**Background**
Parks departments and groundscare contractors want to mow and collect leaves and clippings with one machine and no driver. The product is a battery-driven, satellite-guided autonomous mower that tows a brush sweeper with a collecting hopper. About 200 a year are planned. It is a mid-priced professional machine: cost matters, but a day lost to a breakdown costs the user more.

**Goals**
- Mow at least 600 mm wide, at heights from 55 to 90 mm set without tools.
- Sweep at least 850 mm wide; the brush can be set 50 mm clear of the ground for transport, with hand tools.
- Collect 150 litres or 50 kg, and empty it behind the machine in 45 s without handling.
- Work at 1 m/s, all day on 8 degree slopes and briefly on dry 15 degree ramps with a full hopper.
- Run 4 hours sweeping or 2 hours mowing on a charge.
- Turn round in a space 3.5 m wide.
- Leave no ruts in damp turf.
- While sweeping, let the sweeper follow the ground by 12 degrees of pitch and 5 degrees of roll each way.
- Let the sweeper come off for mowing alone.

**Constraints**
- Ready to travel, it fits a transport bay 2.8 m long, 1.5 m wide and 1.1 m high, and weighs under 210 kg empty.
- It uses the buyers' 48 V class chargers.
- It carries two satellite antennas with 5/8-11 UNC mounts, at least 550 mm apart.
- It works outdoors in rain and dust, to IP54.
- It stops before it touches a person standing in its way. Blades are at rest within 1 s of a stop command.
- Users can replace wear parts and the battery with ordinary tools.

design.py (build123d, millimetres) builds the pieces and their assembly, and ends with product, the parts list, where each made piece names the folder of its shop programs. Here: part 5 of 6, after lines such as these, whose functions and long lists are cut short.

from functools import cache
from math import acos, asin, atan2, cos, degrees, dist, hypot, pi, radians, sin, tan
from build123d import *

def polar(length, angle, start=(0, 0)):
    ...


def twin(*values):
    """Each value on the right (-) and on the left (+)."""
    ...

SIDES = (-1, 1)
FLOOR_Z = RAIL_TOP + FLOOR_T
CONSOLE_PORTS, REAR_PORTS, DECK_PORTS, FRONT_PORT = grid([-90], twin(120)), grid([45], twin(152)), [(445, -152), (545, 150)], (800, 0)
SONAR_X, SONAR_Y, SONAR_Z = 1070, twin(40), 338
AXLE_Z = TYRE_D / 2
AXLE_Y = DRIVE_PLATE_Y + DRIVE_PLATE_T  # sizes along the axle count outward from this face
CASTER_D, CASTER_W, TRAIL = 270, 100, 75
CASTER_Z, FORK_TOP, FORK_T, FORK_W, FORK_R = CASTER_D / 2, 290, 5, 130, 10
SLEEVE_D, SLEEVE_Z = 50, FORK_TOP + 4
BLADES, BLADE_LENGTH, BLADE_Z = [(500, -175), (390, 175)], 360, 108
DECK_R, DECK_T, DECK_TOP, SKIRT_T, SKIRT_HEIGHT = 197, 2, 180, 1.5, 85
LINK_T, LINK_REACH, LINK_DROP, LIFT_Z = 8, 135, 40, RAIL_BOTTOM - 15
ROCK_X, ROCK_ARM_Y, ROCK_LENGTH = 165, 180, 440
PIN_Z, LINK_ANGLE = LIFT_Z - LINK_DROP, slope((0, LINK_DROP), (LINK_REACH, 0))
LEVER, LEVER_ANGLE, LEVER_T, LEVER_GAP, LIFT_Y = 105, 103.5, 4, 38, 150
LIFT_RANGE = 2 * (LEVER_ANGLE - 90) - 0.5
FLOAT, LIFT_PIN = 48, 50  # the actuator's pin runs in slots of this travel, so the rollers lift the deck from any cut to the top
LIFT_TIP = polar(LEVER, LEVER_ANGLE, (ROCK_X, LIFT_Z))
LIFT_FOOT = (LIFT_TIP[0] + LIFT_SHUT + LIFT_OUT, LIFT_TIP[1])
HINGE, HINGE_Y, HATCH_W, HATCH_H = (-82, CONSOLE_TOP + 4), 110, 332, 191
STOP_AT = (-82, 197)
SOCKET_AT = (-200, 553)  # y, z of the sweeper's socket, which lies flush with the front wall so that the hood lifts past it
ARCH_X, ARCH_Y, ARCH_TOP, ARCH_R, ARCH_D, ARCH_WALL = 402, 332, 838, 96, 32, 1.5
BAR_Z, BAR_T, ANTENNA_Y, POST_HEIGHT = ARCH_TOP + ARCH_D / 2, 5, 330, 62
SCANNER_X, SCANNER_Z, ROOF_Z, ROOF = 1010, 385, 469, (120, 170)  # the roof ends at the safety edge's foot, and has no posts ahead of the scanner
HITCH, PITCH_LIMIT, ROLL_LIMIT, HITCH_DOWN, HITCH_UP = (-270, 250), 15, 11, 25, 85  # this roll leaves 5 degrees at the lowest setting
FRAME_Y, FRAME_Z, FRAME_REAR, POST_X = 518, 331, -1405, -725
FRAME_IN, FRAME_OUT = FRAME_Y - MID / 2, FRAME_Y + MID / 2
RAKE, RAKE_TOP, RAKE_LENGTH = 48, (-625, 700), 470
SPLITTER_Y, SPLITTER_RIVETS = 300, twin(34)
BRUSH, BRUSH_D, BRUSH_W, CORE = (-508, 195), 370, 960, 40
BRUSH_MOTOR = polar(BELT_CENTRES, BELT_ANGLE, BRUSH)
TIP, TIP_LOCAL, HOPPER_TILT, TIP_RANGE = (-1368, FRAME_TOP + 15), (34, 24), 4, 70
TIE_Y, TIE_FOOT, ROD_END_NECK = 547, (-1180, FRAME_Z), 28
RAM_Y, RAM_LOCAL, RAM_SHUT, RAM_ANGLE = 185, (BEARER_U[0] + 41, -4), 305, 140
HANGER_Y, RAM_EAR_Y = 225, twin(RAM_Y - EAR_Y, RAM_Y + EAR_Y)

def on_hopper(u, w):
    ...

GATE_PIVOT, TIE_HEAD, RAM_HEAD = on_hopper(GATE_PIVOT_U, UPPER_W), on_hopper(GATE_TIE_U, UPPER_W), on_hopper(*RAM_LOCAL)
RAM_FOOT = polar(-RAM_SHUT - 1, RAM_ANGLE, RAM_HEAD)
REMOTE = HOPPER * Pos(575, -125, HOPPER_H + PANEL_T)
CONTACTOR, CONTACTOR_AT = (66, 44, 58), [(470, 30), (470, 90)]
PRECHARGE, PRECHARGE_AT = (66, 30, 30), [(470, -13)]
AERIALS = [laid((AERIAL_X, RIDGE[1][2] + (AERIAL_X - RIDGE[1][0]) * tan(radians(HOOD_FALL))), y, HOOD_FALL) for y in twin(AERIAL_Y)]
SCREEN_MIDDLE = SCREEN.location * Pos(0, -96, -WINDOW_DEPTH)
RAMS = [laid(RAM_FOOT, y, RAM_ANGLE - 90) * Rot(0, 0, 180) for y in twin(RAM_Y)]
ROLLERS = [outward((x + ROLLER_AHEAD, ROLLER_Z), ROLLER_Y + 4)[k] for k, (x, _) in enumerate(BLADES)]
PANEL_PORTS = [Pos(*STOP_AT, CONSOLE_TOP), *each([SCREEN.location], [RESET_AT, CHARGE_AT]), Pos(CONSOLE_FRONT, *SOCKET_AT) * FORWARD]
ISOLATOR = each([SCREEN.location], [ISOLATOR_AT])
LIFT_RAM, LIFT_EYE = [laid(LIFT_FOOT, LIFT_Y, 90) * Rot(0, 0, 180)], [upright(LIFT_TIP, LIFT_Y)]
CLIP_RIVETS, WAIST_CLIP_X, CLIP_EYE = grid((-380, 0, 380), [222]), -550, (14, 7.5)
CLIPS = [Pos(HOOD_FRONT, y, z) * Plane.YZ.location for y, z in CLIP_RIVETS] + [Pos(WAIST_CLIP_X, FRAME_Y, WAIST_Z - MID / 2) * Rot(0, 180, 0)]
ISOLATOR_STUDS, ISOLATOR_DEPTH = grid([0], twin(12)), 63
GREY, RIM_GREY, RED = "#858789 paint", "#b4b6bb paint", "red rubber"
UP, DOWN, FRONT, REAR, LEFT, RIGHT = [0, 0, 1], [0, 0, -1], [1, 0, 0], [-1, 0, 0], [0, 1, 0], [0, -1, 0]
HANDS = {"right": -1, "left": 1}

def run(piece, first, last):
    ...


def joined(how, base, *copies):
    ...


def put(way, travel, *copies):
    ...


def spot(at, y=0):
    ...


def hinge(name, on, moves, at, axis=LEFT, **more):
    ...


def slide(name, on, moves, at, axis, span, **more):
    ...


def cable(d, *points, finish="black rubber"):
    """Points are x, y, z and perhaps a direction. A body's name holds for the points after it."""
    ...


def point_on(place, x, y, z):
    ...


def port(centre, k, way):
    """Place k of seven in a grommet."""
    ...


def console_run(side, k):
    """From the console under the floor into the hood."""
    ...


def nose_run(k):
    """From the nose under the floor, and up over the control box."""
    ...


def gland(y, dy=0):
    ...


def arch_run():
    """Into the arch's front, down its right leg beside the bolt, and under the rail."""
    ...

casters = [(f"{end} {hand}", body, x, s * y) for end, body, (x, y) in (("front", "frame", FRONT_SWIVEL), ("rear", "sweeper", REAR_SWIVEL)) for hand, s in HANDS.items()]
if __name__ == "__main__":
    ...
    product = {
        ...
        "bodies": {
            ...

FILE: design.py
            "brush": [*run("Tapping screw", 25, 40), *run("Flange bearing insert", 1, 2), *run("Set screw M6x6", 1, 4), "Brush core-1", *run("Brush strip", 1, 4), "Idle stub-1", "Drive stub-1", *run("Cap screw M8x20", 17, 18), "Pulley key-1", "Brush pulley-1", "Set screw M5x10-2"],
            "brush motor shaft": ["Brush motor shaft-1", "Motor pulley-1", "Set screw M5x10-1"],
            "hopper": [*run("Tapping screw", 41, 50), *run("Lock nut M6", 37, 38), *run("Lock nut M8", 11, 12), *run("Cap screw M6x40", 6, 7), *run("Large washer M8", 5, 6), *run("Cap screw M8x60", 7, 8), *run("Blind rivet 4x6", 5, 13), *run("Rear post", 1, 2), *run("Front post", 1, 2), *run("Lower tube", 1, 2), "Right upper tube-1", "Left upper tube-1", "Hopper sill-1", *run("Lid bearer", 1, 2), "Ram bearer-1", "Floor bearer-1", *run("Ram lug", 1, 4), *run("Tip stub", 1, 2), "Hopper tub-1", "Hopper lid-1", *run("Gate liner", 1, 2), *run("Gate bush", 1, 2)],
            "right ram case": ["Tip actuator-1"],
            "left ram case": ["Tip actuator-2"],
            "right ram rod": ["Tip actuator rod-1"],
            "left ram rod": ["Tip actuator rod-2"],
            "gate": [*run("Bolt M10x35", 5, 6), *run("Gate rivet", 1, 10), *run("Gate post", 1, 2), *run("Gate arm", 1, 2), *run("Gate plug", 1, 4), *run("Gate brace", 1, 2), *run("Gate cross", 1, 2), *run("Gate boss", 1, 2), "Gate panel-1", *run("Rod end ball", 3, 4)],
            "right tie": ["Tie rod-1", "Rod end eye-1", "Rod end eye-3", "Thin nut M10-1", "Thin nut M10-3"],
            "left tie": ["Tie rod-2", "Rod end eye-2", "Rod end eye-4", "Thin nut M10-2", "Thin nut M10-4"],
            "remote": ["Remote control-1", "Remote face-1", "Neck strap-1"],
        },
        # Welds are MIG fillets on steel and TIG on aluminium.
        "joins": [
            *joined("weld", "Bumper bar-1", *run("Frame liner", 1, 3)),
            *joined("weld", "Rail-1", *run("Chassis rung", 1, 2), "Rear tube-1", *run("Drive tube", 1, 2), "Outrigger-1", "Arm pad-1", "Hitch lug-2", "Bumper bar-1", "Stay bearer-1", "Rail liner-1", "Rail liner-3"),
            *joined("weld", "Rail-2", *run("Chassis rung", 1, 2), "Rear tube-1", *run("Drive tube", 1, 2), "Outrigger-2", "Arm pad-2", "Hitch lug-3", "Bumper bar-1", "Stay bearer-2", "Rail liner-2", "Rail liner-4"),
            *joined("weld", "Stay bearer-1", "Stay liner-1", "Stay liner-3"),
            *joined("weld", "Stay bearer-2", "Stay liner-2", "Stay liner-4"),
            *joined("weld", "Drive tube-1", *run("Drive plate", 1, 2), "Drive gusset-1", "Drive gusset-3"),
            *joined("weld", "Drive tube-2", *run("Drive plate", 1, 2), "Drive gusset-2", "Drive gusset-4"),
            *joined("weld", "Drive plate-1", *run("Drive gusset", 1, 2)),
            *joined("weld", "Drive plate-2", *run("Drive gusset", 3, 4)),
            *joined("weld", "Outrigger-1", "Arch foot-1"),
            *joined("weld", "Outrigger-2", "Arch foot-2"),
            *joined("weld", "Arch foot-1", "Arch socket-1"),
            *joined("weld", "Arch foot-2", "Arch socket-2"),
            *joined("weld", "Caster arm-1", "Arm pad-1", "Front sleeve-1"),
            *joined("weld", "Caster arm-2", "Arm pad-2", "Front sleeve-2"),
            *joined("weld", "Rear tube-1", *run("Hitch lug", 1, 6)),
            *joined("weld", "Hitch stop-1", *run("Hitch lug", 1, 2)),
            *joined("weld", "Hitch stop-2", *run("Hitch lug", 3, 4)),
            *joined("weld", "Chassis rung-1", "Link lug-1"),
            *joined("press", "Drive shaft-1", "Inner ring 6205-1", "Inner ring 6205-3"),
            *joined("press", "Drive shaft-2", "Inner ring 6205-2", "Inner ring 6205-4"),
            *joined("press", "Axle housing-1", "Shaft seal-1"),
            *joined("press", "Axle housing-2", "Shaft seal-2"),
            *joined("weld", "Spacer tube-1", "Spacer flange-1", "Spacer flange-3"),
            *[join for k in (1, 3) for join in joined("weld", f"Spacer flange-{k}", *run("Spacer sleeve", 1, 4))],
            *joined("weld", "Spacer tube-2", "Spacer flange-2", "Spacer flange-4"),
            *[join for k in (2, 4) for join in joined("weld", f"Spacer flange-{k}", *run("Spacer sleeve", 5, 8))],
            *joined("press", "Spacer tube-1", "Hub cap-1"),
            *joined("press", "Spacer tube-2", "Hub cap-2"),
            *joined("weld", "Deck top-1", "Right deck skirt-1", "Left deck skirt-1", *run("Deck rib", 1, 2), *run("Deck lug", 1, 3)),
            *joined("weld", "Right deck skirt-1", "Left deck skirt-1", *run("Deck rib", 1, 2), "Roller arm-1", "Roller gusset-1"),
            *joined("weld", "Left deck skirt-1", *run("Deck rib", 1, 2), "Roller arm-2", "Roller gusset-2"),
            *joined("weld", "Roller arm-1", "Roller gusset-1"),
            *joined("weld", "Roller arm-2", "Roller gusset-2"),
            *joined("weld", "Rock shaft-1", *run("Rock arm", 1, 2), *run("Lift lever", 1, 2)),
            *joined("weld", "Control box-1", *run("Box end", 1, 2)),
            *joined("press", "Control box-1", *run("Clinch nut M4", 29, 30), *run("Standoff", 1, 4)),
            *joined("press", "Floor-1", *run("Clinch nut M4", 1, 28)),
            *joined("press", "Console foot-1", *run("Clinch nut M5", 5, 6)),
            *joined("press", "Console-1", *run("Clinch nut M4", 31, 32)),
            *joined("press", "Brush hood-1", *run("Clinch nut M5", 7, 10)),
            *joined("press", "Battery post-1", "Clinch nut M5-1"),
            *joined("press", "Battery post-2", "Clinch nut M5-2"),
            *joined("press", "Battery post-3", "Clinch nut M5-3"),
            *joined("press", "Battery post-4", "Clinch nut M5-4"),
            *joined("glue", "Box lid-1", "Box gasket-1"),
            *joined("weld", "Console-1", *run("Console side", 1, 2), "Screen tray-1", *run("Fixed knuckle", 1, 2)),
            *joined("weld", "Console side-1", "Console foot-1"),
            *joined("weld", "Console side-2", "Console foot-1"),
            *joined("weld", "Hatch-1", *run("Moving knuckle", 1, 2)),
            *[[f"Hinge {part}-{k}", f"{knuckle} knuckle-{k}", "press"] for part, knuckle in (("case", "Fixed"), ("shaft", "Moving")) for k in (1, 2)],
            *joined("glue", "Console-1", *run("Rubber foot", 1, 4)),
            *joined("glue", "Battery strap-1", *run("Rubber foot", 5, 6)),
            *joined("glue", "Battery strap-2", *run("Rubber foot", 7, 8)),
            *joined("weld", "Caster fork-1", "Front stem-1"),
            *joined("weld", "Caster fork-2", "Front stem-2"),

            *joined("weld", "Caster fork-3", "Rear stem-1"),
            *joined("weld", "Caster fork-4", "Rear stem-2"),
            *joined("press", "Front sleeve-1", "Outer ring 6004-1", "Outer ring 6004-3", "Sleeve plug-1"),
            *joined("press", "Front sleeve-2", "Outer ring 6004-2", "Outer ring 6004-4", "Sleeve plug-2"),
            *joined("press", "Caster rim-1", "Outer ring 6201-1", "Outer ring 6201-5"),
            *joined("press", "Caster rim-2", "Outer ring 6201-2", "Outer ring 6201-6"),
            *joined("press", "Caster rim-3", "Outer ring 6201-3", "Outer ring 6201-7"),
            *joined("press", "Caster rim-4", "Outer ring 6201-4", "Outer ring 6201-8"),
            *joined("weld", "Arch-1", "Antenna bar-1"),
            *joined("weld", "Antenna bar-1", *run("Antenna post", 1, 2)),
            *joined("weld", "Stay-1", "Stay foot-1"),
            *joined("weld", "Stay-2", "Stay foot-2"),
            *joined("weld", "Frame rail-1", *run("Frame liner", 4, 5), "Frame post-1", "Frame brace-1", "Frame cross-1", "Rest tube-1", "Caster plate-1", "Tie liner-1"),
            *joined("weld", "Frame rail-2", *run("Frame liner", 6, 7), "Frame post-2", "Frame brace-2", "Frame cross-1", "Rest tube-1", "Caster plate-2", "Motor plate-1", "Tie liner-2"),
            *joined("weld", "Rest tube-1", *run("Frame liner", 8, 9), *run("Ram hanger", 1, 2)),
            *joined("weld", "Frame head-1", "Frame liner-10"),
            *joined("weld", "Frame head-2", "Frame liner-11"),
            *joined("weld", "Frame waist-1", "Frame liner-12", "Frame liner-14"),
            *joined("weld", "Frame waist-2", "Frame liner-13", "Frame liner-15"),
            *joined("weld", "Frame post-1", "Frame head-1", "Frame waist-1", "Frame brace-1"),
            *joined("weld", "Frame post-2", "Frame head-2", "Frame waist-2", "Frame brace-2"),
            *joined("weld", "Frame rake-1", "Frame head-1", "Frame waist-1", "Frame cross-2"),
            *joined("weld", "Frame rake-2", "Frame head-2", "Frame waist-2", "Frame cross-2"),
            *joined("weld", "Caster plate-1", "Rear sleeve-1"),
            *joined("weld", "Caster plate-2", "Rear sleeve-2"),
            *joined("weld", "Frame cross-1", *run("Caster plate", 1, 2), *run("Ram hanger", 1, 2)),
            *joined("weld", "Frame cross-2", *run("Hitch eye", 1, 2), "Hitch bracket-1"),
            *joined("weld", "Ram hanger-1", "Anchor tube-1"),
            *joined("weld", "Ram hanger-2", "Anchor tube-1"),
            *joined("weld", "Anchor tube-1", *run("Ram ear", 1, 4)),
            *joined("press", "Frame rake-1", "Frame plug-1", "Frame plug-3"),
            *joined("press", "Frame rake-2", "Frame plug-2", "Frame plug-4"),
            *joined("press", "Frame head-1", "Frame plug-5"),
            *joined("press", "Frame head-2", "Frame plug-6"),
            *joined("press", "Rear sleeve-1", "Outer ring 6004-5", "Outer ring 6004-7"),
            *joined("press", "Rear sleeve-2", "Outer ring 6004-6", "Outer ring 6004-8"),
            *joined("weld", "Right cheek-1", "Brush hood-1", "Chute floor-1", "Chute deflector-1"),
            *joined("weld", "Left cheek-1", "Brush hood-1", "Chute floor-1", "Chute deflector-2"),
            *joined("weld", "Chute floor-1", *run("Chute deflector", 1, 2)),
            *joined("weld", "Right upper tube-1", "Gate liner-1"),
            *joined("weld", "Left upper tube-1", "Gate liner-2"),
            *joined("weld", "Rear post-1", "Lower tube-1", "Right upper tube-1", "Hopper sill-1", "Lid bearer-1", "Tip stub-1"),
            *joined("weld", "Front post-1", "Lower tube-1", "Right upper tube-1", "Lid bearer-2"),
            *joined("weld", "Rear post-2", "Lower tube-2", "Left upper tube-1", "Hopper sill-1", "Lid bearer-1", "Tip stub-2"),
            *joined("weld", "Front post-2", "Lower tube-2", "Left upper tube-1", "Lid bearer-2"),
            *joined("weld", "Lower tube-1", "Ram bearer-1", "Floor bearer-1"),
            *joined("weld", "Lower tube-2", "Ram bearer-1", "Floor bearer-1"),
            *joined("weld", "Ram bearer-1", *run("Ram lug", 1, 4)),
            *joined("weld", "Gate post-1", "Gate arm-1", "Gate brace-1", "Gate cross-1"),
            *joined("weld", "Gate post-2", "Gate arm-2", "Gate brace-2", "Gate cross-1"),
            *joined("weld", "Gate arm-1", "Gate brace-1", "Gate cross-2", "Gate boss-1"),
            *joined("weld", "Gate arm-2", "Gate brace-2", "Gate cross-2", "Gate boss-2"),
            *joined("press", "Gate arm-1", "Gate plug-1", "Gate plug-3"),
            *joined("press", "Gate arm-2", "Gate plug-2", "Gate plug-4"),
        ],
        "joints": [
            *[hinge(f"{hand} drive", "frame", f"{hand} wheel", (0, s * AXLE_Y, AXLE_Z)) for hand, s in HANDS.items()],
            *[hinge(f"{hand} motor", "frame", f"{hand} rotor", (0, s * (AXLE_Y - 160), AXLE_Z)) for hand, s in HANDS.items()],
            # The ground sets pitch and roll, through the rear casters; the height nuts stay as they are set
            hinge("coupling", "frame", "hitch ball", spot(HITCH), range=twin(PITCH_LIMIT), holds_by="load"),
            hinge("coupling roll", "hitch ball", "sweeper", spot(HITCH), FRONT, range=twin(ROLL_LIMIT), holds_by="load"),
            *[hinge(f"{name} swivel", body, f"{name} fork", (x, y, SLEEVE_Z), UP) for name, body, x, y in casters],
            *[hinge(f"{name} roll", f"{name} fork", f"{name} caster", (x - TRAIL, y, CASTER_Z)) for name, _, x, y in casters],
            hinge("deck lift", "frame", "rock shaft", (ROCK_X, 0, LIFT_Z), range=[0, LIFT_RANGE]),
            hinge("deck pins", "rock shaft", "deck", (ROCK_X + LINK_REACH, 0, PIN_Z)),
            hinge("link pin", "frame", "front link", (ARCH_X, 0, LIFT_Z)),
            # The deck's weight keeps the slots' ends on the actuator's pin, until a roller lifts it.
            {**slide("deck float", "rock shaft", "lift rod", spot(LIFT_TIP, LIFT_Y), FRONT, [0, FLOAT], about=LEFT, holds_by="load", after={"lift stroke": -FLOAT}), "type": "turn-slide"},
            slide("lift stroke", "lift rod", "lift case", spot(LIFT_TIP, LIFT_Y), FRONT, [-FLOAT, 0], after={"deck float.slide": 0}),
            *[hinge(f"{hand} cutter", "deck", f"{hand} blade", (*at, DECK_TOP), UP) for hand, at in zip(HANDS, BLADES)],
            *[hinge(f"{hand} roller pin", "deck", f"{hand} roller", p.position) for hand, p in zip(HANDS, ROLLERS)],
            hinge("screen hatch", "frame", "hatch", spot(HINGE), RIGHT, range=[0, 180], holds_by=["Hinge case-1", "Hinge shaft-1"]),
            hinge("sweep", "sweeper", "brush", spot(BRUSH), RIGHT),
            hinge("brush drive", "sweeper", "brush motor shaft", spot(BRUSH_MOTOR, FRAME_OUT), RIGHT),
            hinge("tip", "sweeper", "hopper", spot(TIP), RIGHT, range=[0, TIP_RANGE]),
            hinge("gate swing", "hopper", "gate", spot(GATE_PIVOT)),  # the tie rods keep it between 0 and 88
            *[hinge(f"{hand} tie foot", "sweeper", f"{hand} tie", spot(TIE_FOOT, s * TIE_Y)) for hand, s in HANDS.items()],
            *[hinge(f"{hand} ram foot", "sweeper", f"{hand} ram case", spot(RAM_FOOT, s * RAM_Y)) for hand, s in HANDS.items()],
            *[slide(f"{hand} ram stroke", f"{hand} ram case", f"{hand} ram rod", spot(RAM_HEAD, s * RAM_Y), spot(polar(1, RAM_ANGLE)), [-1, 199]) for hand, s in HANDS.items()],
            slide("take remote", "hopper", "remote", REMOTE.position, spot(polar(1, 90 + HOPPER_TILT)), [0, 150], loose=True),
        ],
        "stops": [
            {"joint": "screen hatch", "at": 0, "between": ["Hatch-1", "Rubber foot-1"]},
            {"joint": "screen hatch", "at": 180, "between": ["Hatch-1", "Rubber foot-3"]},
            {"joint": "tip", "at": 0, "between": ["Lower tube-1", "Buffer-1"]},
            *[{"joint": "coupling", "at": angle, "between": ["Hitch eye-1", "Hitch stop-1"]} for angle in twin(PITCH_LIMIT)],
            *[{"joint": "coupling roll", "at": -s * ROLL_LIMIT, "between": [f"Hitch eye-{k}", f"Hitch pin-{k}"]} for k, s in enumerate(SIDES, 1)],
            *[{"joint": "deck float.slide", "at": end, "between": ["Shoulder screw 6x50-1", "Lift lever-1"]} for end in (0, FLOAT)],
        ],
        "loops": [
            {"between": ["front link", "deck"], "at": [ARCH_X + LINK_REACH, 0, PIN_Z], "axis": LEFT},
            {"between": ["lift case", "frame"], "at": spot(LIFT_FOOT, LIFT_Y), "axis": LEFT},
            *[{"between": [f"{hand} tie", "gate"], "at": spot(TIE_HEAD, s * TIE_Y), "axis": LEFT} for hand, s in HANDS.items()],
            *[{"between": [f"{hand} ram rod", "hopper"], "at": spot(RAM_HEAD, s * RAM_Y), "axis": LEFT} for hand, s in HANDS.items()],
        ],
        "couples": [
            *[{"follows": f"{hand} motor", "drive": f"{hand} drive", "ratio": 40, "between": [f"Drive rotor-{k}", f"Gear output-{k}"], "unit": True} for k, hand in enumerate(HANDS, 1)],
            {"follows": "brush drive", "drive": "sweep", "between": ["Motor pulley-1", "Brush pulley-1"], "belt": "Belt-1"},
        ],
        "drives": [
            *[{"joint": f"{hand} drive", "by": [f"Drive stator-{k}", f"Drive rotor-{k}"], "rated": 45, "peak": 100, "speed": 450, "brake": True} for k, hand in enumerate(HANDS, 1)],
            *[{"joint": f"{hand} cutter", "by": [f"Blade stator-{k}", f"Blade rotor-{k}"], "rated": 1.5, "peak": 3, "speed": 18000} for k, hand in enumerate(HANDS, 1)],
            {"joint": "sweep", "by": ["Brush motor-1", "Brush motor shaft-1"], "rated": 9, "peak": 18, "speed": 2250},
            # Lift: 1500 N on a lever of 102. Tip: both actuators, 3000 N on a lever that starts at 103.
            {"joint": "lift stroke", "by": ["Lift actuator-1", "Lift actuator rod-1"], "rated": 1500, "peak": 1500, "speed": 6, "brake": True},
            {"joint": "tip", "by": ["Tip actuator-1", "Tip actuator rod-1"], "rated": 305, "peak": 305, "speed": 2.1, "brake": True},
        ],
        "tools": [{"on": "Hopper tub-1", "at": spot(on_hopper(360, 120)), "payload_kg": 50}],
        "rolls": {
            "along": FRONT,
            "wheels": [["right drive", "Drive tyre-1", "Drive tyre-3"], ["left drive", "Drive tyre-2", "Drive tyre-4"], *[[f"{name} roll", f"Caster tyre-{k}"] for k, (name, *_) in enumerate(casters, 1)]],
        },
        "carries": [{"on": ["Hopper tub-1"], "newtons": 490}],
        # The mass is an estimate: 150 kg for tractor and sweeper, 18 for the mowing deck and the remote control.
        # A charge lasts 4 hours of sweeping at 500 W, 2.3 of mowing at 900 W. Each electric unit is sealed; the hood is vented below
        "spec": {"grams": 168000, "size": [2540, 1325, 975], "volts": 48, "run_hours": 4, "ip": 54},
        # Electrics
        # 48 V, 114 A at the peak of all drives: battery (51.2 V, 40 Ah, 120 A), 125 A fuse, isolator, two contactors in series and
        #   distribution block (150 A each), joined by 25 mm2; from there a fused two-core lead to each of the five 25 A drivers:
        #   two wheels, two blades, the brush. The precharge unit bridges the second contactor for 1 s before that closes (2.3 A).
        #   Its coil and those of the contactors each have a two-core lead from an output of the safety relay.
        # 24 V, 10 A: the converter, fed ahead of the contactors, supplies the safety relay and the control board; the board
        #   makes 3.3 V, 0.5 A and feeds the computer, which feeds screen, scanner and receiver. Both antennas: the receiver.
        # Wheel drives: motor (22 A peak), brake (24 V, 0.5 A) and encoder each have a lead to their driver.
        #   The drivers start the machine at 0.5 m/s2 at most, which keeps the front casters down.
        # Blade motors (23 A peak) and brush motor (19 A peak): phases and Hall sensors in one lead to their driver.
        # Lift and tip actuators (24 V, 1.5 A each, limited to 1.9): motor and potentiometer in one lead to a bridge and an input of their
        #   own on the board, which holds the cutting height and keeps the two tip actuators in step. Sonars: the board. All drivers: its CAN bus.
        # Stop button, safety edge and the scanner's field (1.7 m wide, 1.5 m ahead, from the grass up; a stop takes 0.7 m from 1 m/s, 1.1 m from top speed): the safety relay.
        #   At once it opens the bridges' supply and the two stop lines, one for the wheels and one for blades and brush; the drivers brake
        #   their motors (a blade in 0.6 s at 3 N m, the wheels at 1 m/s2) and then close the wheel brakes. After 1.5 s it drops both contactors.
        # Only the reset button arms it again. Held down while edge or field is still tripped, it frees the wheels alone, to back off.
        "cables": [
            # battery, fuse, isolator, contactors, distribution block; precharge and charging leads
            cable(10, (328, 70, 493, [0.8, 0, 0.6]), (385, 95, 490), (440, 140, 420), (452, 145, 339, DOWN), finish=RED),
            cable(10, point_on(ISOLATOR[0], *ISOLATOR_STUDS[1], 5 - ISOLATOR_DEPTH) + (RIGHT,), (-92, 125, 385), *console_run(1, 5), (140, 170, 432), (400, 175, 440), (488, 145, 339, DOWN), finish=RED),
            cable(10, point_on(ISOLATOR[0], *ISOLATOR_STUDS[0], 5 - ISOLATOR_DEPTH) + (RIGHT,), (-98, 143, 364), *console_run(1, 1), (140, 185, 425), (400, 165, 452), (478, 100, 371, DOWN), finish=RED),
            cable(10, (482, 88, 371, UP), (482, 54, 405, RIGHT), (482, 20, 371, DOWN), finish=RED),
            cable(10, (460, 20, 371, UP), (460, -14, 405, RIGHT), (460, -48, 349, DOWN), finish=RED),
            cable(10, (328, -70, 493, [0.8, 0, 0.6]), (385, -70, 490), (435, -70, 420), (446, -70, 349, DOWN)),
            *[cable(3, (x, -13, 343, UP), (x, -1, 385, LEFT), (x, 12, 371, DOWN), finish=RED) for x in (452, 489)],
            cable(7, point_on(PANEL_PORTS[2], 0, 0, -24) + (FRONT,), (-115, 128, 358), *console_run(1, 2), (35, 155, 450), (30, 112, 500, RIGHT), (28, 79, 490)),
            # distribution block to the drivers
            cable(7, (455, -78, 349, UP), (428, -78, 392), (398, -125, 400), (340, -200, 395), (305, -215, 347, DOWN)),
            cable(7, (446, -45, 349, UP), (410, 30, 405), (395, 160, 405), (340, 215, 392), (305, 215, 347, DOWN)),
            cable(7, (485, -78, 349, UP), (500, -90, 420), (520, -150, 440), (545, -215, 347, DOWN)),
            cable(7, (494, -42, 349, UP), (515, 20, 425), (525, 150, 420), (545, 215, 347, DOWN)),
            cable(7, (495, -66, 349, UP), (520, -85, 435), (600, -170, 435), (670, -205, 347, DOWN)),
            # converter, safety relay and what it watches and switches
            cable(6, (460, 105, 371, UP), (500, 130, 440), (620, 190, 425), (680, 215, 345, DOWN), finish=RED),
            cable(6, (478, -42, 349, UP), (505, 110, 452), (620, 205, 425), (680, 235, 345, DOWN)),
            cable(6, (700, 204, 345, UP), (670, 150, 432), (570, 40, 440), (545, -10, 392), *gland(-16), (646, -14, 345, DOWN)),
            cable(4, (720, 204, 345, UP), (680, 140, 445), (540, -50, 460), (500, -108, 408, DOWN)),
            cable(4, (523, -108, 385, FRONT), *gland(-48, 2.2), (645, -28, 368), (662, -14, 345, DOWN)),
            *[cable(4, (x, -108, 408, UP), (x + 10, (y - 108) / 2, 450), (486, y - 14, 371, DOWN)) for x, (_, y) in zip((470, 480), CONTACTOR_AT)],
            cable(4, (490, -100, 408, UP), (482, -55, 440), (*PRECHARGE_AT[0], FLOOR_Z + PRECHARGE[2], DOWN)),
            cable(4, point_on(PANEL_PORTS[1], 0, 0, -42) + (FRONT,), (-75, 95, 430), (-75, 190, 495), (STOP_AT[0], STOP_AT[1] + 6, 546, UP)),
            cable(6, (*STOP_AT, 546, DOWN), (-70, 160, 510), (-65, -50, 470), *console_run(0, 6), (130, -135, 440), (400, -125, 455), (450, -108, 408, DOWN)),
            cable(4, (SCANNER_X - 47, -10, 399, REAR), (900, -5, 385), *nose_run(2), (750, 5, 425), (570, -90, 445), (515, -100, 408, DOWN)),
            cable(4, (1085, -150, 281, DOWN), (1040, -150, 258, REAR), (760, -140, 268), (500, -150, 280, REAR), port(DECK_PORTS[0], 0, UP), (458, -148, 410), (460, -128, 432), (460, -108, 408, DOWN)),
            # CAN bus and stop lines, from driver to driver
            cable(4, (515, -118, 408, UP), (540, -160, 432), (575, -206, 347, DOWN)),
            cable(4, (735, -206, 347, UP), (690, -175, 410), (580, -165, 400), (562, -125, 372), *gland(-112, -2.2), (690, -108, 372), (724, -97, 345, DOWN)),
            *[cable(4, (a, y, 347, UP), ((a + b) / 2, y, 385), (b, y, 347, DOWN)) for a, b, y in ((670, 605, -235), (560, 290, -235), (560, 290, 235))],
            cable(4, (600, -206, 347, UP), (600, -130, 420), (600, 130, 420), (600, 206, 347, DOWN)),
            # wheel motors, brakes and encoders
            *[cable(d, (232, s * y, 335, REAR), (140, s * (y - 5), 365), (80, s * 172, 368), port(REAR_PORTS[side], k, DOWN), (x, s * end, z, DOWN))
              for side, s in enumerate(SIDES) for d, y, k, x, end, z in ((8, 200, 0, 20, 132, 205), (4, 212, 3, 0, 56, 203), (4, 222, 4, 0, 24, 195))],
            # blade motors and lift actuator
            cable(8, (532, -200, 335, [-0.8, 0, 0.6]), (480, -178, 362), port(DECK_PORTS[0], 2, DOWN), (436, -115, 260), "deck", (440, -60, 228), (475, -38, 218), (500, -115, 215, RIGHT)),
            cable(8, (610, 206, 347, UP), (582, 172, 388), port(DECK_PORTS[1], 5, DOWN), (548, 112, 255), "deck", (510, 70, 222), (432.5, 132.5, 215, [-0.7, 0.7, 0])),
            cable(4, "lift case", point_on(LIFT_RAM[0], -38, 0, 14) + (FRONT,), (380, 130, 400), "frame", (425, 40, 425), (530, -35, 400), *gland(-48, -2.2), (665, -35, 372), (684, -14, 345, DOWN)),
            # to the sweeper: brush motor and tip actuators
            cable(8, (-60, -200, 548, REAR), (-98, -180, 500), (-90, -125, 390), *console_run(0, 5), (140, -185, 420), (600, -195, 405), (700, -215, 347, DOWN)),
            *[cable(4, (-60, -200 + dy, 558, REAR), (-108, -175 + dy, 505), (-90, -112 + dy, 390), *console_run(0, k), (140, -160 + dy, 430), (480, -150 + dy, 455), (548, -95 + dy, 410), *gland(-80, dy), (x - 25, -50, 378), (x, -14, 345, DOWN))
              for k, dy, x in ((1, 2.2, 706), (2, -2.2, 728))],
            cable(12, (-10, *SOCKET_AT, FRONT), (44, -250, 523), (37, -305, 502), (4, -385, 460), (-42, -450, 411), (-102, -495, 362), (-181, -510, 327),
                  "sweeper", (-250, -490, 312), *[point_on(clip, 0, *CLIP_EYE) + (LEFT,) for clip in CLIPS[:3]], (-300, 480, 250), (-345, 530, 290), (-440, 545, 395),
                  point_on(CLIPS[3], 0, *CLIP_EYE) + (REAR,), (-645, 522, 395), (-690, 450, 345), (-740, 330, 334), (-824, SPLITTER_Y, FRAME_Z, REAR)),
            cable(8, "sweeper", (-837, SPLITTER_Y - 15, 317, DOWN), (-822, 272, 268), (-780, 285, 250), (BRUSH_MOTOR[0], FRAME_OUT - 190, BRUSH_MOTOR[1], LEFT)),
            *[cable(5, "sweeper", (-837, SPLITTER_Y - 28, FRAME_Z - 5 * s, RIGHT), (-830, HANGER_Y, FRAME_Z - 5 * s, RIGHT), (-836, s * RAM_Y + 10, 314), (-880, s * RAM_Y - 8, 240),
                    f"{hand} ram case", point_on(ram, -90, 0, 29), point_on(ram, -60, 0, 29)) for (hand, s), ram in zip(HANDS.items(), RAMS)],
            # screen, scanner, sonars and the computer's link to the board
            cable(6, point_on(SCREEN_MIDDLE, 0, -60, 0) + (FRONT,), (-100, 40, 415), (-90, 105, 370), *console_run(1, 6), (130, 140, 445), (470, 130, 465), (552, 112, 410), *gland(112), (655, 122, 362), (680, 103, 355, RIGHT)),
            cable(4, (SCANNER_X - 48, 0, 399, REAR), (900, 5, 375), *nose_run(1), (750, 20, 415), (590, 48, 410), (565, 50, 385), *gland(48), (652, 48, 358)),
            *[cable(4, (SONAR_X - 30, y, SONAR_Z, REAR), (920, y / 3, 342), *nose_run(k), (750, -40 + y / 8, 415), (590, -105 + y / 8, 410), (565, -110, 385), *gland(-112, 2.2), (640, -104, 363), (x, -97, 345, DOWN))
              for y, k, x in zip(SONAR_Y, (4, 5), (652, 668))],
            cable(4, (728, 30, 355, FRONT), (750, 0, 365), (745, -40, 372), (738, -61, 345, DOWN)),
            # aerials, with slack to raise the hood and unplug them; antennas and receiver
            *[cable(3, point_on(aerial, 0, 0, -14) + (DOWN,), (760, 150 * s, 455), (580, 140 * s, 465), (660, 70 + 25 * s, 440), (610, 72 + 5 * s, 425), (562, 80, 390), *gland(80, 2 * s), (652, 80 + 2 * s, 358)) for s, aerial in zip(SIDES, AERIALS)],
            *[cable(4, (ARCH_X + 26, s * ANTENNA_Y, 921, DOWN), (424, 280 * s, 866), (424, 160 * s, 866), (412, 95 * s, 877), (ARCH_X, 45 * s, 878, [0, -s, 0])) for s in SIDES],
            cable(4, (ARCH_X + 45, 0, 878, FRONT), (466, -40, 862), (440, -140, 836), *arch_run(), (415, -205, 252), port(DECK_PORTS[0], 4, UP), (428, -140, 415), (480, -40, 440), (555, 10, 395), *gland(16), (652, 19, 358)),
        ],
        # Frames are welded and coated before anything is screwed to them. Screws in tapped holes and clinch nuts get a sealing thread locker.
        "order": [
            {"put": ["Rail-1"]},
            put(LEFT, 60, *run("Chassis rung", 1, 2)),
            put(LEFT, 60, "Rail-2"),
            put(UP, 60, "Rear tube-1"),
            put(DOWN, 60, *run("Drive tube", 1, 2), "Link lug-1"),
            put(RIGHT, 60, "Drive plate-1", "Outrigger-1", "Arm pad-1", "Stay bearer-1"),
            put(LEFT, 60, "Drive plate-2", "Outrigger-2", "Arm pad-2", "Stay bearer-2"),
            put(DOWN, 170, *run("Drive gusset", 1, 4)),
            put(RIGHT, 60, "Caster arm-1"),
            put(LEFT, 60, "Caster arm-2"),
            put(UP, 60, *run("Arch foot", 1, 2)),
            put(UP, 60, *run("Arch socket", 1, 2)),
            put(RIGHT, 60, "Front sleeve-1"),
            put(LEFT, 60, "Front sleeve-2"),
            put(FRONT, 60, "Bumper bar-1"),
            put(DOWN, 60, *run("Hitch lug", 1, 6)),
            put(DOWN, 70, *run("Hitch stop", 1, 2)),
            put(FRONT, 60, *run("Frame liner", 1, 3)),
            put(UP, 60, *run("Rail liner", 1, 4), *run("Stay liner", 1, 4)),
            {"put": ["Gear case-1", "Gear output-1", "Drive stator-1", "Drive rotor-1", "Drive brake-1", "Drive encoder-1"], "path": [[0, 14, 0], [0, 0, -150]]},
            put(RIGHT, 60, *run("Cap screw M8x20", 1, 4)),
            {"group": "right axle", "steps": [
                {"put": ["Drive shaft-1"]},
                put(LEFT, 60, "Inner ring 6205-1", "Outer ring 6205-1"),
                put(RIGHT, 90, "Inner ring 6205-3", "Outer ring 6205-3"),
                put(RIGHT, 150, "Axle housing-1"),
                put(RIGHT, 70, "Seal sleeve-1"),
                put(RIGHT, 70, "Shaft seal-1"),
                put(FRONT, 70, "Gear key-1", "Hub key-1"),
            ]},
            put(RIGHT, 120, "@right axle"),
            put(RIGHT, 60, *run("Cap screw M8x20", 9, 12)),
            {"put": ["Gear case-2", "Gear output-2", "Drive stator-2", "Drive rotor-2", "Drive brake-2", "Drive encoder-2"], "path": [[0, -14, 0], [0, 0, -150]]},
            put(LEFT, 60, *run("Cap screw M8x20", 5, 8)),
            {"group": "left axle", "steps": [
                {"put": ["Drive shaft-2"]},
                put(RIGHT, 60, "Inner ring 6205-2", "Outer ring 6205-2"),
                put(LEFT, 90, "Inner ring 6205-4", "Outer ring 6205-4"),
                put(LEFT, 150, "Axle housing-2"),
                put(LEFT, 70, "Seal sleeve-2"),
                put(LEFT, 70, "Shaft seal-2"),
                put(FRONT, 70, "Gear key-2", "Hub key-2"),
            ]},
            put(LEFT, 120, "@left axle"),
            put(LEFT, 60, *run("Cap screw M8x20", 13, 16)),
            put(RIGHT, 60, "Wheel hub-1"),
            put(LEFT, 60, "Wheel hub-2"),
            put(RIGHT, 60, "Hub washer-1"),
            put(LEFT, 60, "Hub washer-2"),
            put(RIGHT, 60, "Cap screw M10x25-1"),
            put(LEFT, 60, "Cap screw M10x25-2"),
            put(RIGHT, 150, "Drive rim-1", "Drive tyre-1"),
            {"group": "right wheel spacer", "steps": [
                {"put": ["Spacer tube-1"]},
                put(LEFT, 60, "Spacer flange-1"),
                put(RIGHT, 170, *run("Spacer sleeve", 1, 4)),
                put(RIGHT, 60, "Spacer flange-3"),
            ]},
            put(RIGHT, 120, "@right wheel spacer"),
            put(RIGHT, 150, "Drive rim-3", "Drive tyre-3"),
            put(LEFT, 150, "Drive rim-2", "Drive tyre-2"),
            {"group": "left wheel spacer", "steps": [
                {"put": ["Spacer tube-2"]},
                put(RIGHT, 60, "Spacer flange-2"),
                put(LEFT, 170, *run("Spacer sleeve", 5, 8)),
                put(LEFT, 60, "Spacer flange-4"),
            ]},
            put(LEFT, 120, "@left wheel spacer"),
            put(LEFT, 150, "Drive rim-4", "Drive tyre-4"),
            put(RIGHT, 280, *run("Cap screw M10x180", 1, 4)),
            put(LEFT, 280, *run("Cap screw M10x180", 5, 8)),
            put(RIGHT, 100, "Hub cap-1"),
            put(LEFT, 100, "Hub cap-2"),
            {"group": "rock shaft", "steps": [
                {"put": ["Rock shaft-1"]},
                put(LEFT, 100, "Lift lever-1"),
                put(LEFT, 100, "Lift lever-2"),
                put(RIGHT, 60, "Rock arm-1"),
                put(LEFT, 60, "Rock arm-2"),
                put(RIGHT, 60, "Pivot block-1"),
                put(LEFT, 60, "Pivot block-2"),
                put(DOWN, 40, *run("Block sleeve", 1, 4)),
            ]},
            put(DOWN, 200, "@rock shaft"),
            put(UP, 100, *run("Cap screw M6x80", 1, 4)),
            put(DOWN, 60, *run("Large washer M6", 1, 4)),
            put(DOWN, 60, *run("Lock nut M6", 1, 4)),
            put(LEFT, 30, "Front link-1"),
            put(LEFT, 40, "Shoulder screw 10x10-4"),
            put(RIGHT, 30, "Lock nut M8-4"),
            {"group": "deck", "steps": [
                {"put": ["Deck top-1"]},
                put(DOWN, 60, "Right deck skirt-1"),
                put(DOWN, 60, "Left deck skirt-1"),
                put(DOWN, 100, *run("Deck rib", 1, 2)),
                put(UP, 60, *run("Deck lug", 1, 3)),
                put(RIGHT, 60, "Roller arm-1"),
                put(LEFT, 60, "Roller arm-2"),
                put(FRONT, 60, *run("Roller gusset", 1, 2)),
                put(UP, 60, *run("Wash port", 1, 2)),
                put(DOWN, 100, *run("Wash port nut", 1, 2)),
                put(UP, 100, "Blade stator-1", "Blade rotor-1"),
                put(UP, 100, "Blade stator-2", "Blade rotor-2"),
                put(DOWN, 100, *run("Cap screw M6x12", 1, 8)),
                put(DOWN, 60, *run("Blade", 1, 2)),
                put(DOWN, 60, *run("Cap screw M8x16", 1, 4)),
                put(RIGHT, 60, "Roller-1"),
                put(LEFT, 60, "Roller-2"),
                put(RIGHT, 100, "Shoulder screw 12x60-1"),
                put(LEFT, 100, "Shoulder screw 12x60-2"),
                put(LEFT, 20, "Lock nut M10-1"),
                put(RIGHT, 20, "Lock nut M10-2"),
            ]},
            put(DOWN, 150, "@deck"),
            put(RIGHT, 30, "Shoulder screw 10x10-1"),
            put(LEFT, 30, *run("Shoulder screw 10x10", 2, 3)),
            put(LEFT, 20, "Lock nut M8-1"),
            put(RIGHT, 20, *run("Lock nut M8", 2, 3)),
            {"group": "floor", "steps": [
                {"put": ["Floor-1"]},
                put(DOWN, 60, *run("Clinch nut M4", 1, 28)),
                put(DOWN, 60, *run("Rear latch tab", 1, 2), *run("Front latch tab", 1, 2)),
                put(UP, 60, *run("Battery stop", 1, 2), *run("Battery post", 1, 4), *run("Hood guide", 1, 4)),
                put(DOWN, 30, *run("Clinch nut M5", 1, 4)),
                put(UP, 60, *run("Blind rivet 4x10", 1, 12), *run("Blind rivet 4x10", 21, 24)),
                put(DOWN, 60, *run("Blind rivet 4x10", 13, 20)),
                put(UP, 60, *run("Grommet", 1, 7)),
                put(UP, 60, "Lift anchor-1"),
                put(UP, 80, *run("Cap screw M6x16", 1, 2)),
                put(DOWN, 60, *run("Lock nut M6", 5, 6)),
            ]},
            put(UP, 200, "@floor"),
            put(UP, 60, *run("Tapping screw", 5, 12)),
            {"put": ["Lift actuator-1", "Lift actuator rod-1"], "path": [[0, 0, 45], [0, 60, 0], [0, 0, 200]]},
            put(LEFT, 50, "Cap screw M6x40-1"),
            put(RIGHT, 40, "Lock nut M6-7"),
            put(UP, 60, *run("Lift pin spacer", 1, 2), "Washer M6-1"),
            put(RIGHT, 70, "Shoulder screw 6x50-1"),
            put(LEFT, 30, "Large washer M5-1"),
            put(LEFT, 30, "Lock nut M5-1"),
            put(UP, 60, *run("Box mount", 1, 4)),
            {"group": "control box", "steps": [
                {"put": ["Control box-1"]},
                put(RIGHT, 60, "Box end-1"),
                put(LEFT, 60, "Box end-2"),
                put(DOWN, 60, *run("Clinch nut M4", 29, 30), *run("Standoff", 1, 4)),
                put(REAR, 60, *run("Gland", 1, 8)),
                put(FRONT, 20, *run("Gland nut", 1, 8)),
                put(UP, 90, "Control board-1", "Computer-1"),
                put(UP, 90, *run("Cap screw M4x10", 25, 26), *run("Cap screw M3x8", 1, 4)),
            ]},
            put(UP, 100, "@control box"),
            put(UP, 90, *run("Cap screw M4x6", 1, 4)),
            {"group": "box lid", "steps": [
                {"put": ["Box lid-1"]},
                put(DOWN, 60, "Box gasket-1"),
            ]},
            put(UP, 60, "@box lid"),
            put(REAR, 30, *run("Tapping screw", 13, 14)),
            put(FRONT, 30, *run("Tapping screw", 15, 16)),
            put(UP, 120, *run("Motor driver", 1, 5), "Converter-1", *run("Contactor", 1, 2), "Main fuse-1", "Safety relay-1", "Distribution block-1", "Precharge unit-1"),
            put(UP, 120, *run("Cap screw M4x10", 1, 24)),
            {"group": "console", "steps": [
                {"put": ["Console-1"]},
                put([0.9563, 0, -0.2924], 30, *run("Clinch nut M4", 31, 32)),
                put([0.9563, 0, -0.2924], 30, "Screen tray-1"),
                put(RIGHT, 60, "Console side-1"),
                put(LEFT, 60, "Console side-2"),
                {"group": "console foot", "steps": [
                    {"put": ["Console foot-1"]},
                    put(UP, 30, *run("Clinch nut M5", 5, 6)),
                ]},
                put(DOWN, 60, "@console foot"),
                put(UP, 60, *run("Fixed knuckle", 1, 2)),
                put(UP, 60, *run("Rubber foot", 1, 2)),
                put([-0.9563, 0, 0.2924], 60, *run("Rubber foot", 3, 4)),
                put([-0.9563, 0, 0.2924], 60, "Screen-1"),
                put([0.9563, 0, -0.2924], 20, *run("Cap screw M4x8", 1, 4)),
                put([-0.9563, 0, 0.2924], 80, "Isolator-1", "Reset button-1", "Charge socket-1"),
                put([-0.9563, 0, 0.2924], 40, *run("Cap screw M4x10", 27, 28)),
                put([0.9563, 0, -0.2924], 60, *run("Panel nut", 2, 3)),
                put(FRONT, 70, "Sweeper socket-1"),
                {"put": ["Panel nut-4"], "path": [[-46, 0, 0], [0, 0, -260]]},
                put(UP, 70, "Stop button-1"),
                put(DOWN, 300, "Panel nut-1"),
            ]},
            put(UP, 300, "@console"),
            put(REAR, 30, *run("Tapping screw", 17, 20)),
            put(DOWN, 220, *run("Button screw M5x10", 5, 6)),
            put(UP, 200, "Battery-1"),
            {"group": "rear strap", "steps": [
                {"put": ["Battery strap-1"]},
                put(DOWN, 60, *run("Rubber foot", 5, 6)),
            ]},
            put(UP, 60, "@rear strap"),
            {"group": "front strap", "steps": [
                {"put": ["Battery strap-2"]},
                put(DOWN, 60, *run("Rubber foot", 7, 8)),
            ]},
            put(UP, 60, "@front strap"),
            put(UP, 60, *run("Button screw M5x10", 1, 4)),
            put(FRONT, 60, "Safety edge-1"),
            put(REAR, 30, *run("Lock nut M6", 8, 10)),
            {"group": "scanner", "steps": [
                {"put": ["Scanner pedestal-1"]},
                put(UP, 60, "Scanner-1"),
                put(DOWN, 80, *run("Button screw M5x8", 1, 2)),
                put(UP, 100, *run("Roof post", 1, 2)),
                put(DOWN, 80, *run("Button screw M5x10", 9, 10)),
            ]},
            {"group": "nose", "steps": [
                {"put": ["Nose plate-1"]},
                put(UP, 60, "Grommet-8"),
                put(FRONT, 60, *run("Sonar", 1, 2)),
                put(REAR, 40, *run("Sonar nut", 1, 2)),
            ]},
            put(UP, 150, "@nose"),
            put(UP, 60, *run("Tapping screw", 21, 24)),
            put(UP, 60, "@scanner"),
            put(UP, 200, *run("Blind rivet 4x8", 1, 4)),
            put(UP, 60, "Scanner roof-1"),
            put(UP, 80, *run("Button screw M5x10", 7, 8)),
            put(DOWN, 60, "Inner ring 6004-1", "Outer ring 6004-1"),
            put(DOWN, 60, "Inner ring 6004-2", "Outer ring 6004-2"),
            put(UP, 130, *run("Front stem spacer", 1, 2)),
            put(UP, 60, "Inner ring 6004-3", "Outer ring 6004-3"),
            put(UP, 60, "Inner ring 6004-4", "Outer ring 6004-4"),
            {"group": "front right fork", "steps": [
                {"put": ["Caster fork-1"]},
                put(UP, 60, "Front stem-1"),
            ]},
            put(DOWN, 130, "@front right fork"),
            {"group": "front right caster", "steps": [
                {"put": ["Caster rim-1", "Caster tyre-1"]},
                put(RIGHT, 60, "Inner ring 6201-1", "Outer ring 6201-1"),
                put(LEFT, 100, "Hub spacer-1"),
                put(LEFT, 60, "Inner ring 6201-5", "Outer ring 6201-5"),
                put(RIGHT, 60, "Caster spacer-1"),
                put(LEFT, 60, "Caster spacer-5"),
            ]},
            put(DOWN, 200, "@front right caster"),
            {"group": "front left fork", "steps": [
                {"put": ["Caster fork-2"]},
                put(UP, 60, "Front stem-2"),
            ]},
            put(DOWN, 130, "@front left fork"),
            {"group": "front left caster", "steps": [
                {"put": ["Caster rim-2", "Caster tyre-2"]},
                put(LEFT, 60, "Inner ring 6201-2", "Outer ring 6201-2"),
                put(RIGHT, 100, "Hub spacer-2"),
                put(RIGHT, 60, "Inner ring 6201-6", "Outer ring 6201-6"),
                put(LEFT, 60, "Caster spacer-2"),
                put(RIGHT, 60, "Caster spacer-6"),
            ]},
            put(DOWN, 200, "@front left caster"),
            put(UP, 60, *run("Large washer M8", 1, 2)),
            put(UP, 60, *run("Button screw M8x16", 1, 2)),
            put(RIGHT, 170, "Bolt M12x150-1"),
            put(LEFT, 170, "Bolt M12x150-2"),
            put(LEFT, 40, "Lock nut M12-1"),
            put(RIGHT, 40, "Lock nut M12-2"),
            put(UP, 60, *run("Sleeve plug", 1, 2)),
            {"group": "hood", "steps": [
                {"put": ["Hood-1"]},
                put([0.0822, 0, 0.9966], 60, *run("Stub aerial", 1, 2)),
                put([-0.0822, 0, -0.9966], 30, *run("Aerial nut", 1, 2)),
                put([-0.1327, -0.9504, 0.2813], 40, "Hood pull-1"),
                put([-0.1327, 0.9504, 0.2813], 40, "Hood pull-2"),
                put([-0.1327, -0.9504, 0.2813], 40, *run("Blind rivet 4x10", 41, 42)),
                put([-0.1327, 0.9504, 0.2813], 40, *run("Blind rivet 4x10", 43, 44)),
            ]},
            put(UP, 400, "@hood"),
            put([-0.1327, -0.9504, 0.2813], 40, "Hood latch-1"),
            put([-0.1327, 0.9504, 0.2813], 40, "Hood latch-2"),
            put([0.0313, -0.9769, 0.2114], 40, "Hood latch-3"),
            put([0.0313, 0.9769, 0.2114], 40, "Hood latch-4"),
            put([-0.1327, -0.9504, 0.2813], 40, *run("Blind rivet 4x10", 25, 26), *run("Blind rivet 4x10", 33, 34)),
            put([-0.1327, 0.9504, 0.2813], 40, *run("Blind rivet 4x10", 27, 28), *run("Blind rivet 4x10", 35, 36)),
            put([0.0313, -0.9769, 0.2114], 40, *run("Blind rivet 4x10", 29, 30), *run("Blind rivet 4x10", 37, 38)),
            put([0.0313, 0.9769, 0.2114], 40, *run("Blind rivet 4x10", 31, 32), *run("Blind rivet 4x10", 39, 40)),
            {"group": "hatch", "steps": [
                {"put": ["Hatch-1"]},
                put(REAR, 30, *run("Moving knuckle", 1, 2)),
            ]},
            put(UP, 60, "@hatch"),
            put(LEFT, 60, "Hinge case-1", "Hinge shaft-1"),
            put(RIGHT, 60, "Hinge case-2", "Hinge shaft-2"),
            {"group": "arch", "steps": [
                {"put": ["Arch-1"]},
                put(UP, 60, "Antenna bar-1"),
                put(UP, 60, *run("Antenna post", 1, 2)),
                put(DOWN, 450, *run("Stay block", 1, 2)),
                {"group": "right stay", "steps": [
                    {"put": ["Stay-1"]},
                    put(DOWN, 60, "Stay foot-1"),
                ]},
                put([-0.9587, 0.1493, -0.2419], 60, "@right stay"),
                {"group": "left stay", "steps": [
                    {"put": ["Stay-2"]},
                    put(DOWN, 60, "Stay foot-2"),
                ]},
                put([-0.9587, -0.1493, -0.2419], 60, "@left stay"),
            ]},
            put(UP, 300, "@arch"),
            put(DOWN, 250, *run("Cap screw M8x60", 1, 4)),
            put(FRONT, 80, *run("Cap screw M8x60", 5, 6)),
            put(UP, 400, *run("Lock nut M8", 5, 6)),
            {"put": ["Lock nut M8-7"], "path": [[0, 0, 25], [0, -200, 0]]},
            {"put": ["Lock nut M8-8"], "path": [[0, 0, 25], [0, 200, 0]]},
            put(DOWN, 200, "Belly pan-1"),
            put(REAR, 60, *run("Tapping screw", 1, 2)),
            put(FRONT, 60, *run("Tapping screw", 3, 4)),
            put(REAR, 150, *run("Brake lever", 1, 2)),
            {"put": ["Lock nut M8-9"], "path": [[-20, 0, 0], [0, -100, 0]]},
            {"put": ["Lock nut M8-10"], "path": [[-20, 0, 0], [0, 100, 0]]},
            put([0.9881, -0.1539, 0], 30, *run("Set screw M8x10", 1, 2)),
            put([-0.239, 0.0372, 0.9703], 30, "Set screw M8x10-3"),
            put([0.9881, 0.1539, 0], 30, *run("Set screw M8x10", 4, 5)),
            put([-0.239, -0.0372, 0.9703], 30, "Set screw M8x10-6"),
            {"group": "receiver", "steps": [
                {"put": ["Receiver saddle-1"]},
                put(UP, 60, "Receiver base-1", "Receiver dome-1"),
                put(DOWN, 90, *run("Cap screw M6x12", 9, 10)),
            ]},
            put(UP, 90, "@receiver"),
            put(REAR, 70, *run("Cap screw M6x50", 1, 2)),
            put(FRONT, 60, *run("Lock nut M6", 11, 12)),
            put(UP, 60, *run("Antenna", 1, 2)),
            {"group": "sweeper", "steps": [
                {"put": ["Rest tube-1"]},
                put(DOWN, 60, *run("Ram hanger", 1, 2)),
                put(UP, 60, "Frame cross-1"),
                put(DOWN, 60, "Anchor tube-1"),
                put(REAR, 60, *run("Ram ear", 1, 4)),
                put(RIGHT, 60, "Frame rail-1"),
                put(LEFT, 60, "Frame rail-2"),
                put(RIGHT, 60, "Frame post-1"),
                put(LEFT, 60, "Frame post-2"),
                put(RIGHT, 60, "Frame head-1", "Frame waist-1", "Frame brace-1"),
                put(LEFT, 60, "Frame head-2", "Frame waist-2", "Frame brace-2"),
                put(RIGHT, 60, "Frame rake-1"),
                put(LEFT, 60, "Frame rake-2"),
                {"group": "draw bar", "steps": [
                    {"put": ["Frame cross-2"]},
                    put(RIGHT, 300, "Hitch eye-1"),
                    put(LEFT, 300, "Hitch eye-2"),
                    put(DOWN, 60, "Hitch bracket-1"),
                ]},
                put(FRONT, 100, "@draw bar"),
                put(DOWN, 60, *run("Caster plate", 1, 2)),
                put(DOWN, 60, *run("Rear sleeve", 1, 2)),
                put(LEFT, 60, "Motor plate-1"),
                put(UP, 60, *run("Frame liner", 4, 9)),
                put(RIGHT, 60, "Frame liner-10", "Frame liner-12", "Frame liner-14", "Tie liner-1"),
                put(LEFT, 60, "Frame liner-11", "Frame liner-13", "Frame liner-15", "Tie liner-2"),
                put(spot(polar(-1, -RAKE)), 30, *run("Frame plug", 1, 2)),
                put(spot(polar(1, -RAKE)), 30, *run("Frame plug", 3, 4)),
                put(REAR, 30, *run("Frame plug", 5, 6)),
                {"group": "height spindle", "steps": [
                    {"put": ["Hitch rod end-1", "Hitch ball-1"]},
                    put(UP, 130, "Height nut-1"),
                ]},
                put(DOWN, 160, "@height spindle"),
                put(UP, 110, "Height nut-2"),
                put(DOWN, 60, "Inner ring 6004-5", "Outer ring 6004-5"),
                put(DOWN, 60, "Inner ring 6004-6", "Outer ring 6004-6"),
                put(UP, 130, *run("Rear stem spacer", 1, 2)),
                put(UP, 60, "Inner ring 6004-7", "Outer ring 6004-7"),
                put(UP, 60, "Inner ring 6004-8", "Outer ring 6004-8"),
                {"group": "rear right fork", "steps": [
                    {"put": ["Caster fork-3"]},
                    put(UP, 60, "Rear stem-1"),
                ]},
                put(DOWN, 130, "@rear right fork"),
                {"group": "rear right caster", "steps": [
                    {"put": ["Caster rim-3", "Caster tyre-3"]},
                    put(RIGHT, 60, "Inner ring 6201-3", "Outer ring 6201-3"),
                    put(LEFT, 100, "Hub spacer-3"),
                    put(LEFT, 60, "Inner ring 6201-7", "Outer ring 6201-7"),
                    put(RIGHT, 60, "Caster spacer-3"),
                    put(LEFT, 60, "Caster spacer-7"),
                ]},
                put(DOWN, 200, "@rear right caster"),
                {"group": "rear left fork", "steps": [
                    {"put": ["Caster fork-4"]},
                    put(UP, 60, "Rear stem-2"),
                ]},
                put(DOWN, 130, "@rear left fork"),
                {"group": "rear left caster", "steps": [
                    {"put": ["Caster rim-4", "Caster tyre-4"]},
                    put(LEFT, 60, "Inner ring 6201-4", "Outer ring 6201-4"),
                    put(RIGHT, 100, "Hub spacer-4"),
                    put(RIGHT, 60, "Inner ring 6201-8", "Outer ring 6201-8"),
                    put(LEFT, 60, "Caster spacer-4"),
                    put(RIGHT, 60, "Caster spacer-8"),
                ]},
                put(DOWN, 200, "@rear left caster"),
                put(UP, 60, *run("Large washer M8", 3, 4)),
                put(UP, 60, *run("Button screw M8x16", 3, 4)),
                put(RIGHT, 170, "Bolt M12x150-3"),
                put(LEFT, 170, "Bolt M12x150-4"),
                put(LEFT, 40, "Lock nut M12-3"),
                put(RIGHT, 40, "Lock nut M12-4"),
                put(UP, 60, *run("Buffer", 1, 2)),
                put(DOWN, 60, *run("Cap screw M6x40", 2, 3)),
                put(FRONT, 60, "Cable splitter-1"),
                put(DOWN, 60, "Cable clip-4"),
                put(FRONT, 60, *run("Blind rivet 4x8", 5, 6)),
                put(DOWN, 60, "Blind rivet 4x6-4"),
                {"group": "brush housing", "steps": [
                    {"put": ["Brush hood-1"]},
                    put(REAR, 60, *run("Clinch nut M5", 7, 10)),
                    put(RIGHT, 60, "Right cheek-1"),
                    {"group": "chute", "steps": [
                        {"put": ["Chute floor-1"]},
                        put(UP, 60, *run("Chute deflector", 1, 2)),
                    ]},
                    put(REAR, 150, "@chute"),
                    put(LEFT, 60, "Left cheek-1"),
                    put(LEFT, 30, "Drum cover-1"),
                    put(RIGHT, 30, "Drum cover-2"),
                    put(RIGHT, 60, "Button screw M6x16-1", "Button screw M6x16-3", "Button screw M6x16-5", "Button screw M6x16-7", "Button screw M6x16-9", "Button screw M6x16-11"),
                    put(LEFT, 60, "Button screw M6x16-2", "Button screw M6x16-4", "Button screw M6x16-6", "Button screw M6x16-8", "Button screw M6x16-10", "Button screw M6x16-12"),
                    put(LEFT, 30, "Lock nut M6-13", "Lock nut M6-15", "Lock nut M6-17", "Lock nut M6-19", "Lock nut M6-21", "Lock nut M6-23"),
                    put(RIGHT, 30, "Lock nut M6-14", "Lock nut M6-16", "Lock nut M6-18", "Lock nut M6-20", "Lock nut M6-22", "Lock nut M6-24"),
                    put(FRONT, 60, "Ground skirt-1"),
                    put(FRONT, 60, "Skirt strip-1"),
                    put(FRONT, 60, *run("Button screw M5x8", 3, 6)),
                    put(FRONT, 60, *run("Cable clip", 1, 3)),
                    put(FRONT, 60, *run("Blind rivet 4x6", 1, 3)),
                    put(LEFT, 60, *run("Bolt M10x35", 1, 2)),
                    put(RIGHT, 60, *run("Bolt M10x35", 3, 4)),
                    put(RIGHT, 70, "Cap screw M5x55-1"),
                    {"group": "brush", "steps": [
                        {"put": ["Brush core-1"]},
                        put([0.9063, 0, 0.4226], 60, "Brush strip-1"),
                        put([-0.4226, 0, 0.9063], 60, "Brush strip-2"),
                        put([-0.9063, 0, -0.4226], 60, "Brush strip-3"),
                        put([0.4226, 0, -0.9063], 60, "Brush strip-4"),
                        put([0.9063, 0, 0.4226], 180, *run("Tapping screw", 25, 28)),
                        put([-0.4226, 0, 0.9063], 180, *run("Tapping screw", 29, 32)),
                        put([-0.9063, 0, -0.4226], 180, *run("Tapping screw", 33, 36)),
                        put([0.4226, 0, -0.9063], 180, *run("Tapping screw", 37, 40)),
                    ]},
                    put([-0.2588, 0, -0.9659], 400, "@brush"),
                    put(RIGHT, 100, "Idle stub-1"),
                    put(LEFT, 100, "Drive stub-1"),
                    put([-0.9063, 0, -0.4226], 70, *run("Cap screw M8x20", 17, 18)),
                    put(RIGHT, 60, "Flange bearing housing-1", "Flange bearing insert-1"),

                    put(LEFT, 80, "Flange bearing housing-2", "Flange bearing insert-2"),
                    put(RIGHT, 60, *run("Lock nut M10", 3, 4)),
                    put(LEFT, 60, *run("Lock nut M10", 5, 6)),
                    put([0.1736, 0, -0.9848], 30, "Set screw M6x6-1"),
                    put([0.766, 0, 0.6428], 30, "Set screw M6x6-2"),
                    put([-0.1736, 0, 0.9848], 30, "Set screw M6x6-3"),
                    put([0.9397, 0, -0.342], 30, "Set screw M6x6-4"),
                ]},
                put(DOWN, 500, "@brush housing"),
                put(RIGHT, 60, "Button screw M6x45-1", "Button screw M6x45-3", "Button screw M6x45-5"),
                put(LEFT, 60, "Button screw M6x45-2", "Button screw M6x45-4", "Button screw M6x45-6"),
                put(UP, 40, *run("Housing shim", 1, 6)),
                {"put": ["Lock nut M6-25"], "path": [[0, 20, 0], [-100, 0, 0]]},
                {"put": ["Lock nut M6-26"], "path": [[0, -20, 0], [-100, 0, 0]]},
                {"put": ["Lock nut M6-27"], "path": [[0, 80, 0], [-50, 0, 170], [-150, 0, 0]]},
                {"put": ["Lock nut M6-28"], "path": [[0, -80, 0], [-50, 0, 170], [-150, 0, 0]]},
                {"put": ["Lock nut M6-29"], "path": [[0, 80, 0], [-160, 0, 170], [-150, 0, 0]]},
                {"put": ["Lock nut M6-30"], "path": [[0, -80, 0], [-160, 0, 170], [-150, 0, 0]]},
                put(RIGHT, 60, "Brush motor-1", "Brush motor shaft-1"),
                put(LEFT, 60, *run("Button screw M6x16", 13, 16)),
                put(LEFT, 60, "Guard spacer-1"),
                put(LEFT, 60, "Guard back-1"),
                put(LEFT, 60, *run("Guard post", 1, 2)),
                put(RIGHT, 30, "Cap screw M5x14-1"),
                put([0.9063, 0, 0.4226], 30, "Pulley key-1"),
                {"group": "belt", "steps": [
                    {"put": ["Belt-1"]},
                    {"put": ["Motor pulley-1"], "path": [[117, 0, -25], [0, 40, 0]]},
                ]},
                put(LEFT, 60, "@belt"),
                put(LEFT, 60, "Brush pulley-1"),
                put([-0.2079, 0, -0.9781], 40, "Set screw M5x10-1"),
                put([-0.4226, 0, 0.9063], 40, "Set screw M5x10-2"),
                put(LEFT, 60, "Belt guard-1"),
                put(LEFT, 60, *run("Button screw M5x10", 11, 12)),
                {"group": "hopper", "steps": [
                    {"put": ["Ram bearer-1"]},
                    put(FRONT, 60, *run("Ram lug", 1, 4)),
                    put(RIGHT, 60, "Lower tube-1"),
                    put(LEFT, 60, "Lower tube-2"),
                    put([-0.0698, 0, 0.9976], 60, "Floor bearer-1"),
                    put(RIGHT, 60, "Rear post-1", "Front post-1"),
                    put(LEFT, 60, "Rear post-2", "Front post-2"),
                    put([0.0698, 0, -0.9976], 60, "Hopper sill-1"),
                    put([-0.0698, 0, 0.9976], 60, *run("Lid bearer", 1, 2)),
                    put(RIGHT, 60, "Right upper tube-1"),
                    put(LEFT, 60, "Left upper tube-1"),
                    put(RIGHT, 60, "Tip stub-1", "Gate liner-1"),
                    put(LEFT, 60, "Tip stub-2", "Gate liner-2"),
                    put([-0.0698, 0, 0.9976], 400, "Hopper tub-1"),
                    put([-0.0698, 0, 0.9976], 30, *run("Blind rivet 4x6", 5, 7)),
                    put(LEFT, 30, "Blind rivet 4x6-8", "Blind rivet 4x6-10", "Blind rivet 4x6-12"),
                    put(RIGHT, 30, "Blind rivet 4x6-9", "Blind rivet 4x6-11", "Blind rivet 4x6-13"),
                    put(RIGHT, 60, "Pivot block-3"),
                    put(LEFT, 60, "Pivot block-4"),
                ]},
                {"put": ["@hopper"], "path": [[0, 0, 20], [-80, 0, 0], [0, 0, 470]]},
                put(UP, 60, *run("Block sleeve", 5, 8)),
                put(UP, 60, *run("Large washer M6", 5, 8)),
                put(UP, 90, *run("Cap screw M6x70", 1, 4)),
                put(DOWN, 60, *run("Lock nut M6", 31, 34)),
                put(spot(polar(1, RAM_ANGLE + 90)), 80, "Tip actuator-1", "Tip actuator rod-1"),
                put(spot(polar(1, RAM_ANGLE + 90)), 80, "Tip actuator-2", "Tip actuator rod-2"),
                put(LEFT, 50, "Cap screw M6x40-4", "Cap screw M6x40-6"),
                put(RIGHT, 50, "Cap screw M6x40-5", "Cap screw M6x40-7"),
                put(RIGHT, 16, "Lock nut M6-35", "Lock nut M6-37"),
                put(LEFT, 16, "Lock nut M6-36", "Lock nut M6-38"),
                {"group": "gate", "steps": [
                    {"put": ["Gate cross-1"]},
                    put(RIGHT, 60, "Gate post-1"),
                    put(LEFT, 60, "Gate post-2"),
                    put(RIGHT, 60, "Gate arm-1"),
                    put(LEFT, 60, "Gate arm-2"),
                    put([-0.0698, 0, 0.9976], 60, "Gate cross-2"),
                    put(RIGHT, 60, "Gate brace-1", "Gate boss-1"),
                    put(LEFT, 60, "Gate brace-2", "Gate boss-2"),
                    put([0.9976, 0, 0.0698], 30, "Gate panel-1"),
                    put([-0.0698, 0, 0.9976], 30, *run("Gate rivet", 1, 3)),
                    put([0.0698, 0, -0.9976], 30, *run("Gate rivet", 4, 6)),
                    put(LEFT, 30, "Gate rivet-7", "Gate rivet-9"),
                    put(RIGHT, 30, "Gate rivet-8", "Gate rivet-10"),
                    put([-0.9976, 0, -0.0698], 30, *run("Gate plug", 1, 2)),
                    put([0.9976, 0, 0.0698], 30, *run("Gate plug", 3, 4)),
                    put(LEFT, 40, "Gate bush-1"),
                    put(RIGHT, 40, "Gate bush-2"),
                ]},
                put([-0.9976, 0, -0.0698], 400, "@gate"),
                put(RIGHT, 60, "Large washer M8-5"),
                put(LEFT, 60, "Large washer M8-6"),
                put(RIGHT, 80, "Cap screw M8x60-7"),
                put(LEFT, 80, "Cap screw M8x60-8"),
                put(LEFT, 30, "Lock nut M8-11"),
                put(RIGHT, 30, "Lock nut M8-12"),
                put([-0.0698, 0, 0.9976], 60, "Hopper lid-1"),
                put([-0.0698, 0, 0.9976], 60, *run("Tapping screw", 41, 50)),
                put(RIGHT, 60, "Tie spacer-1"),
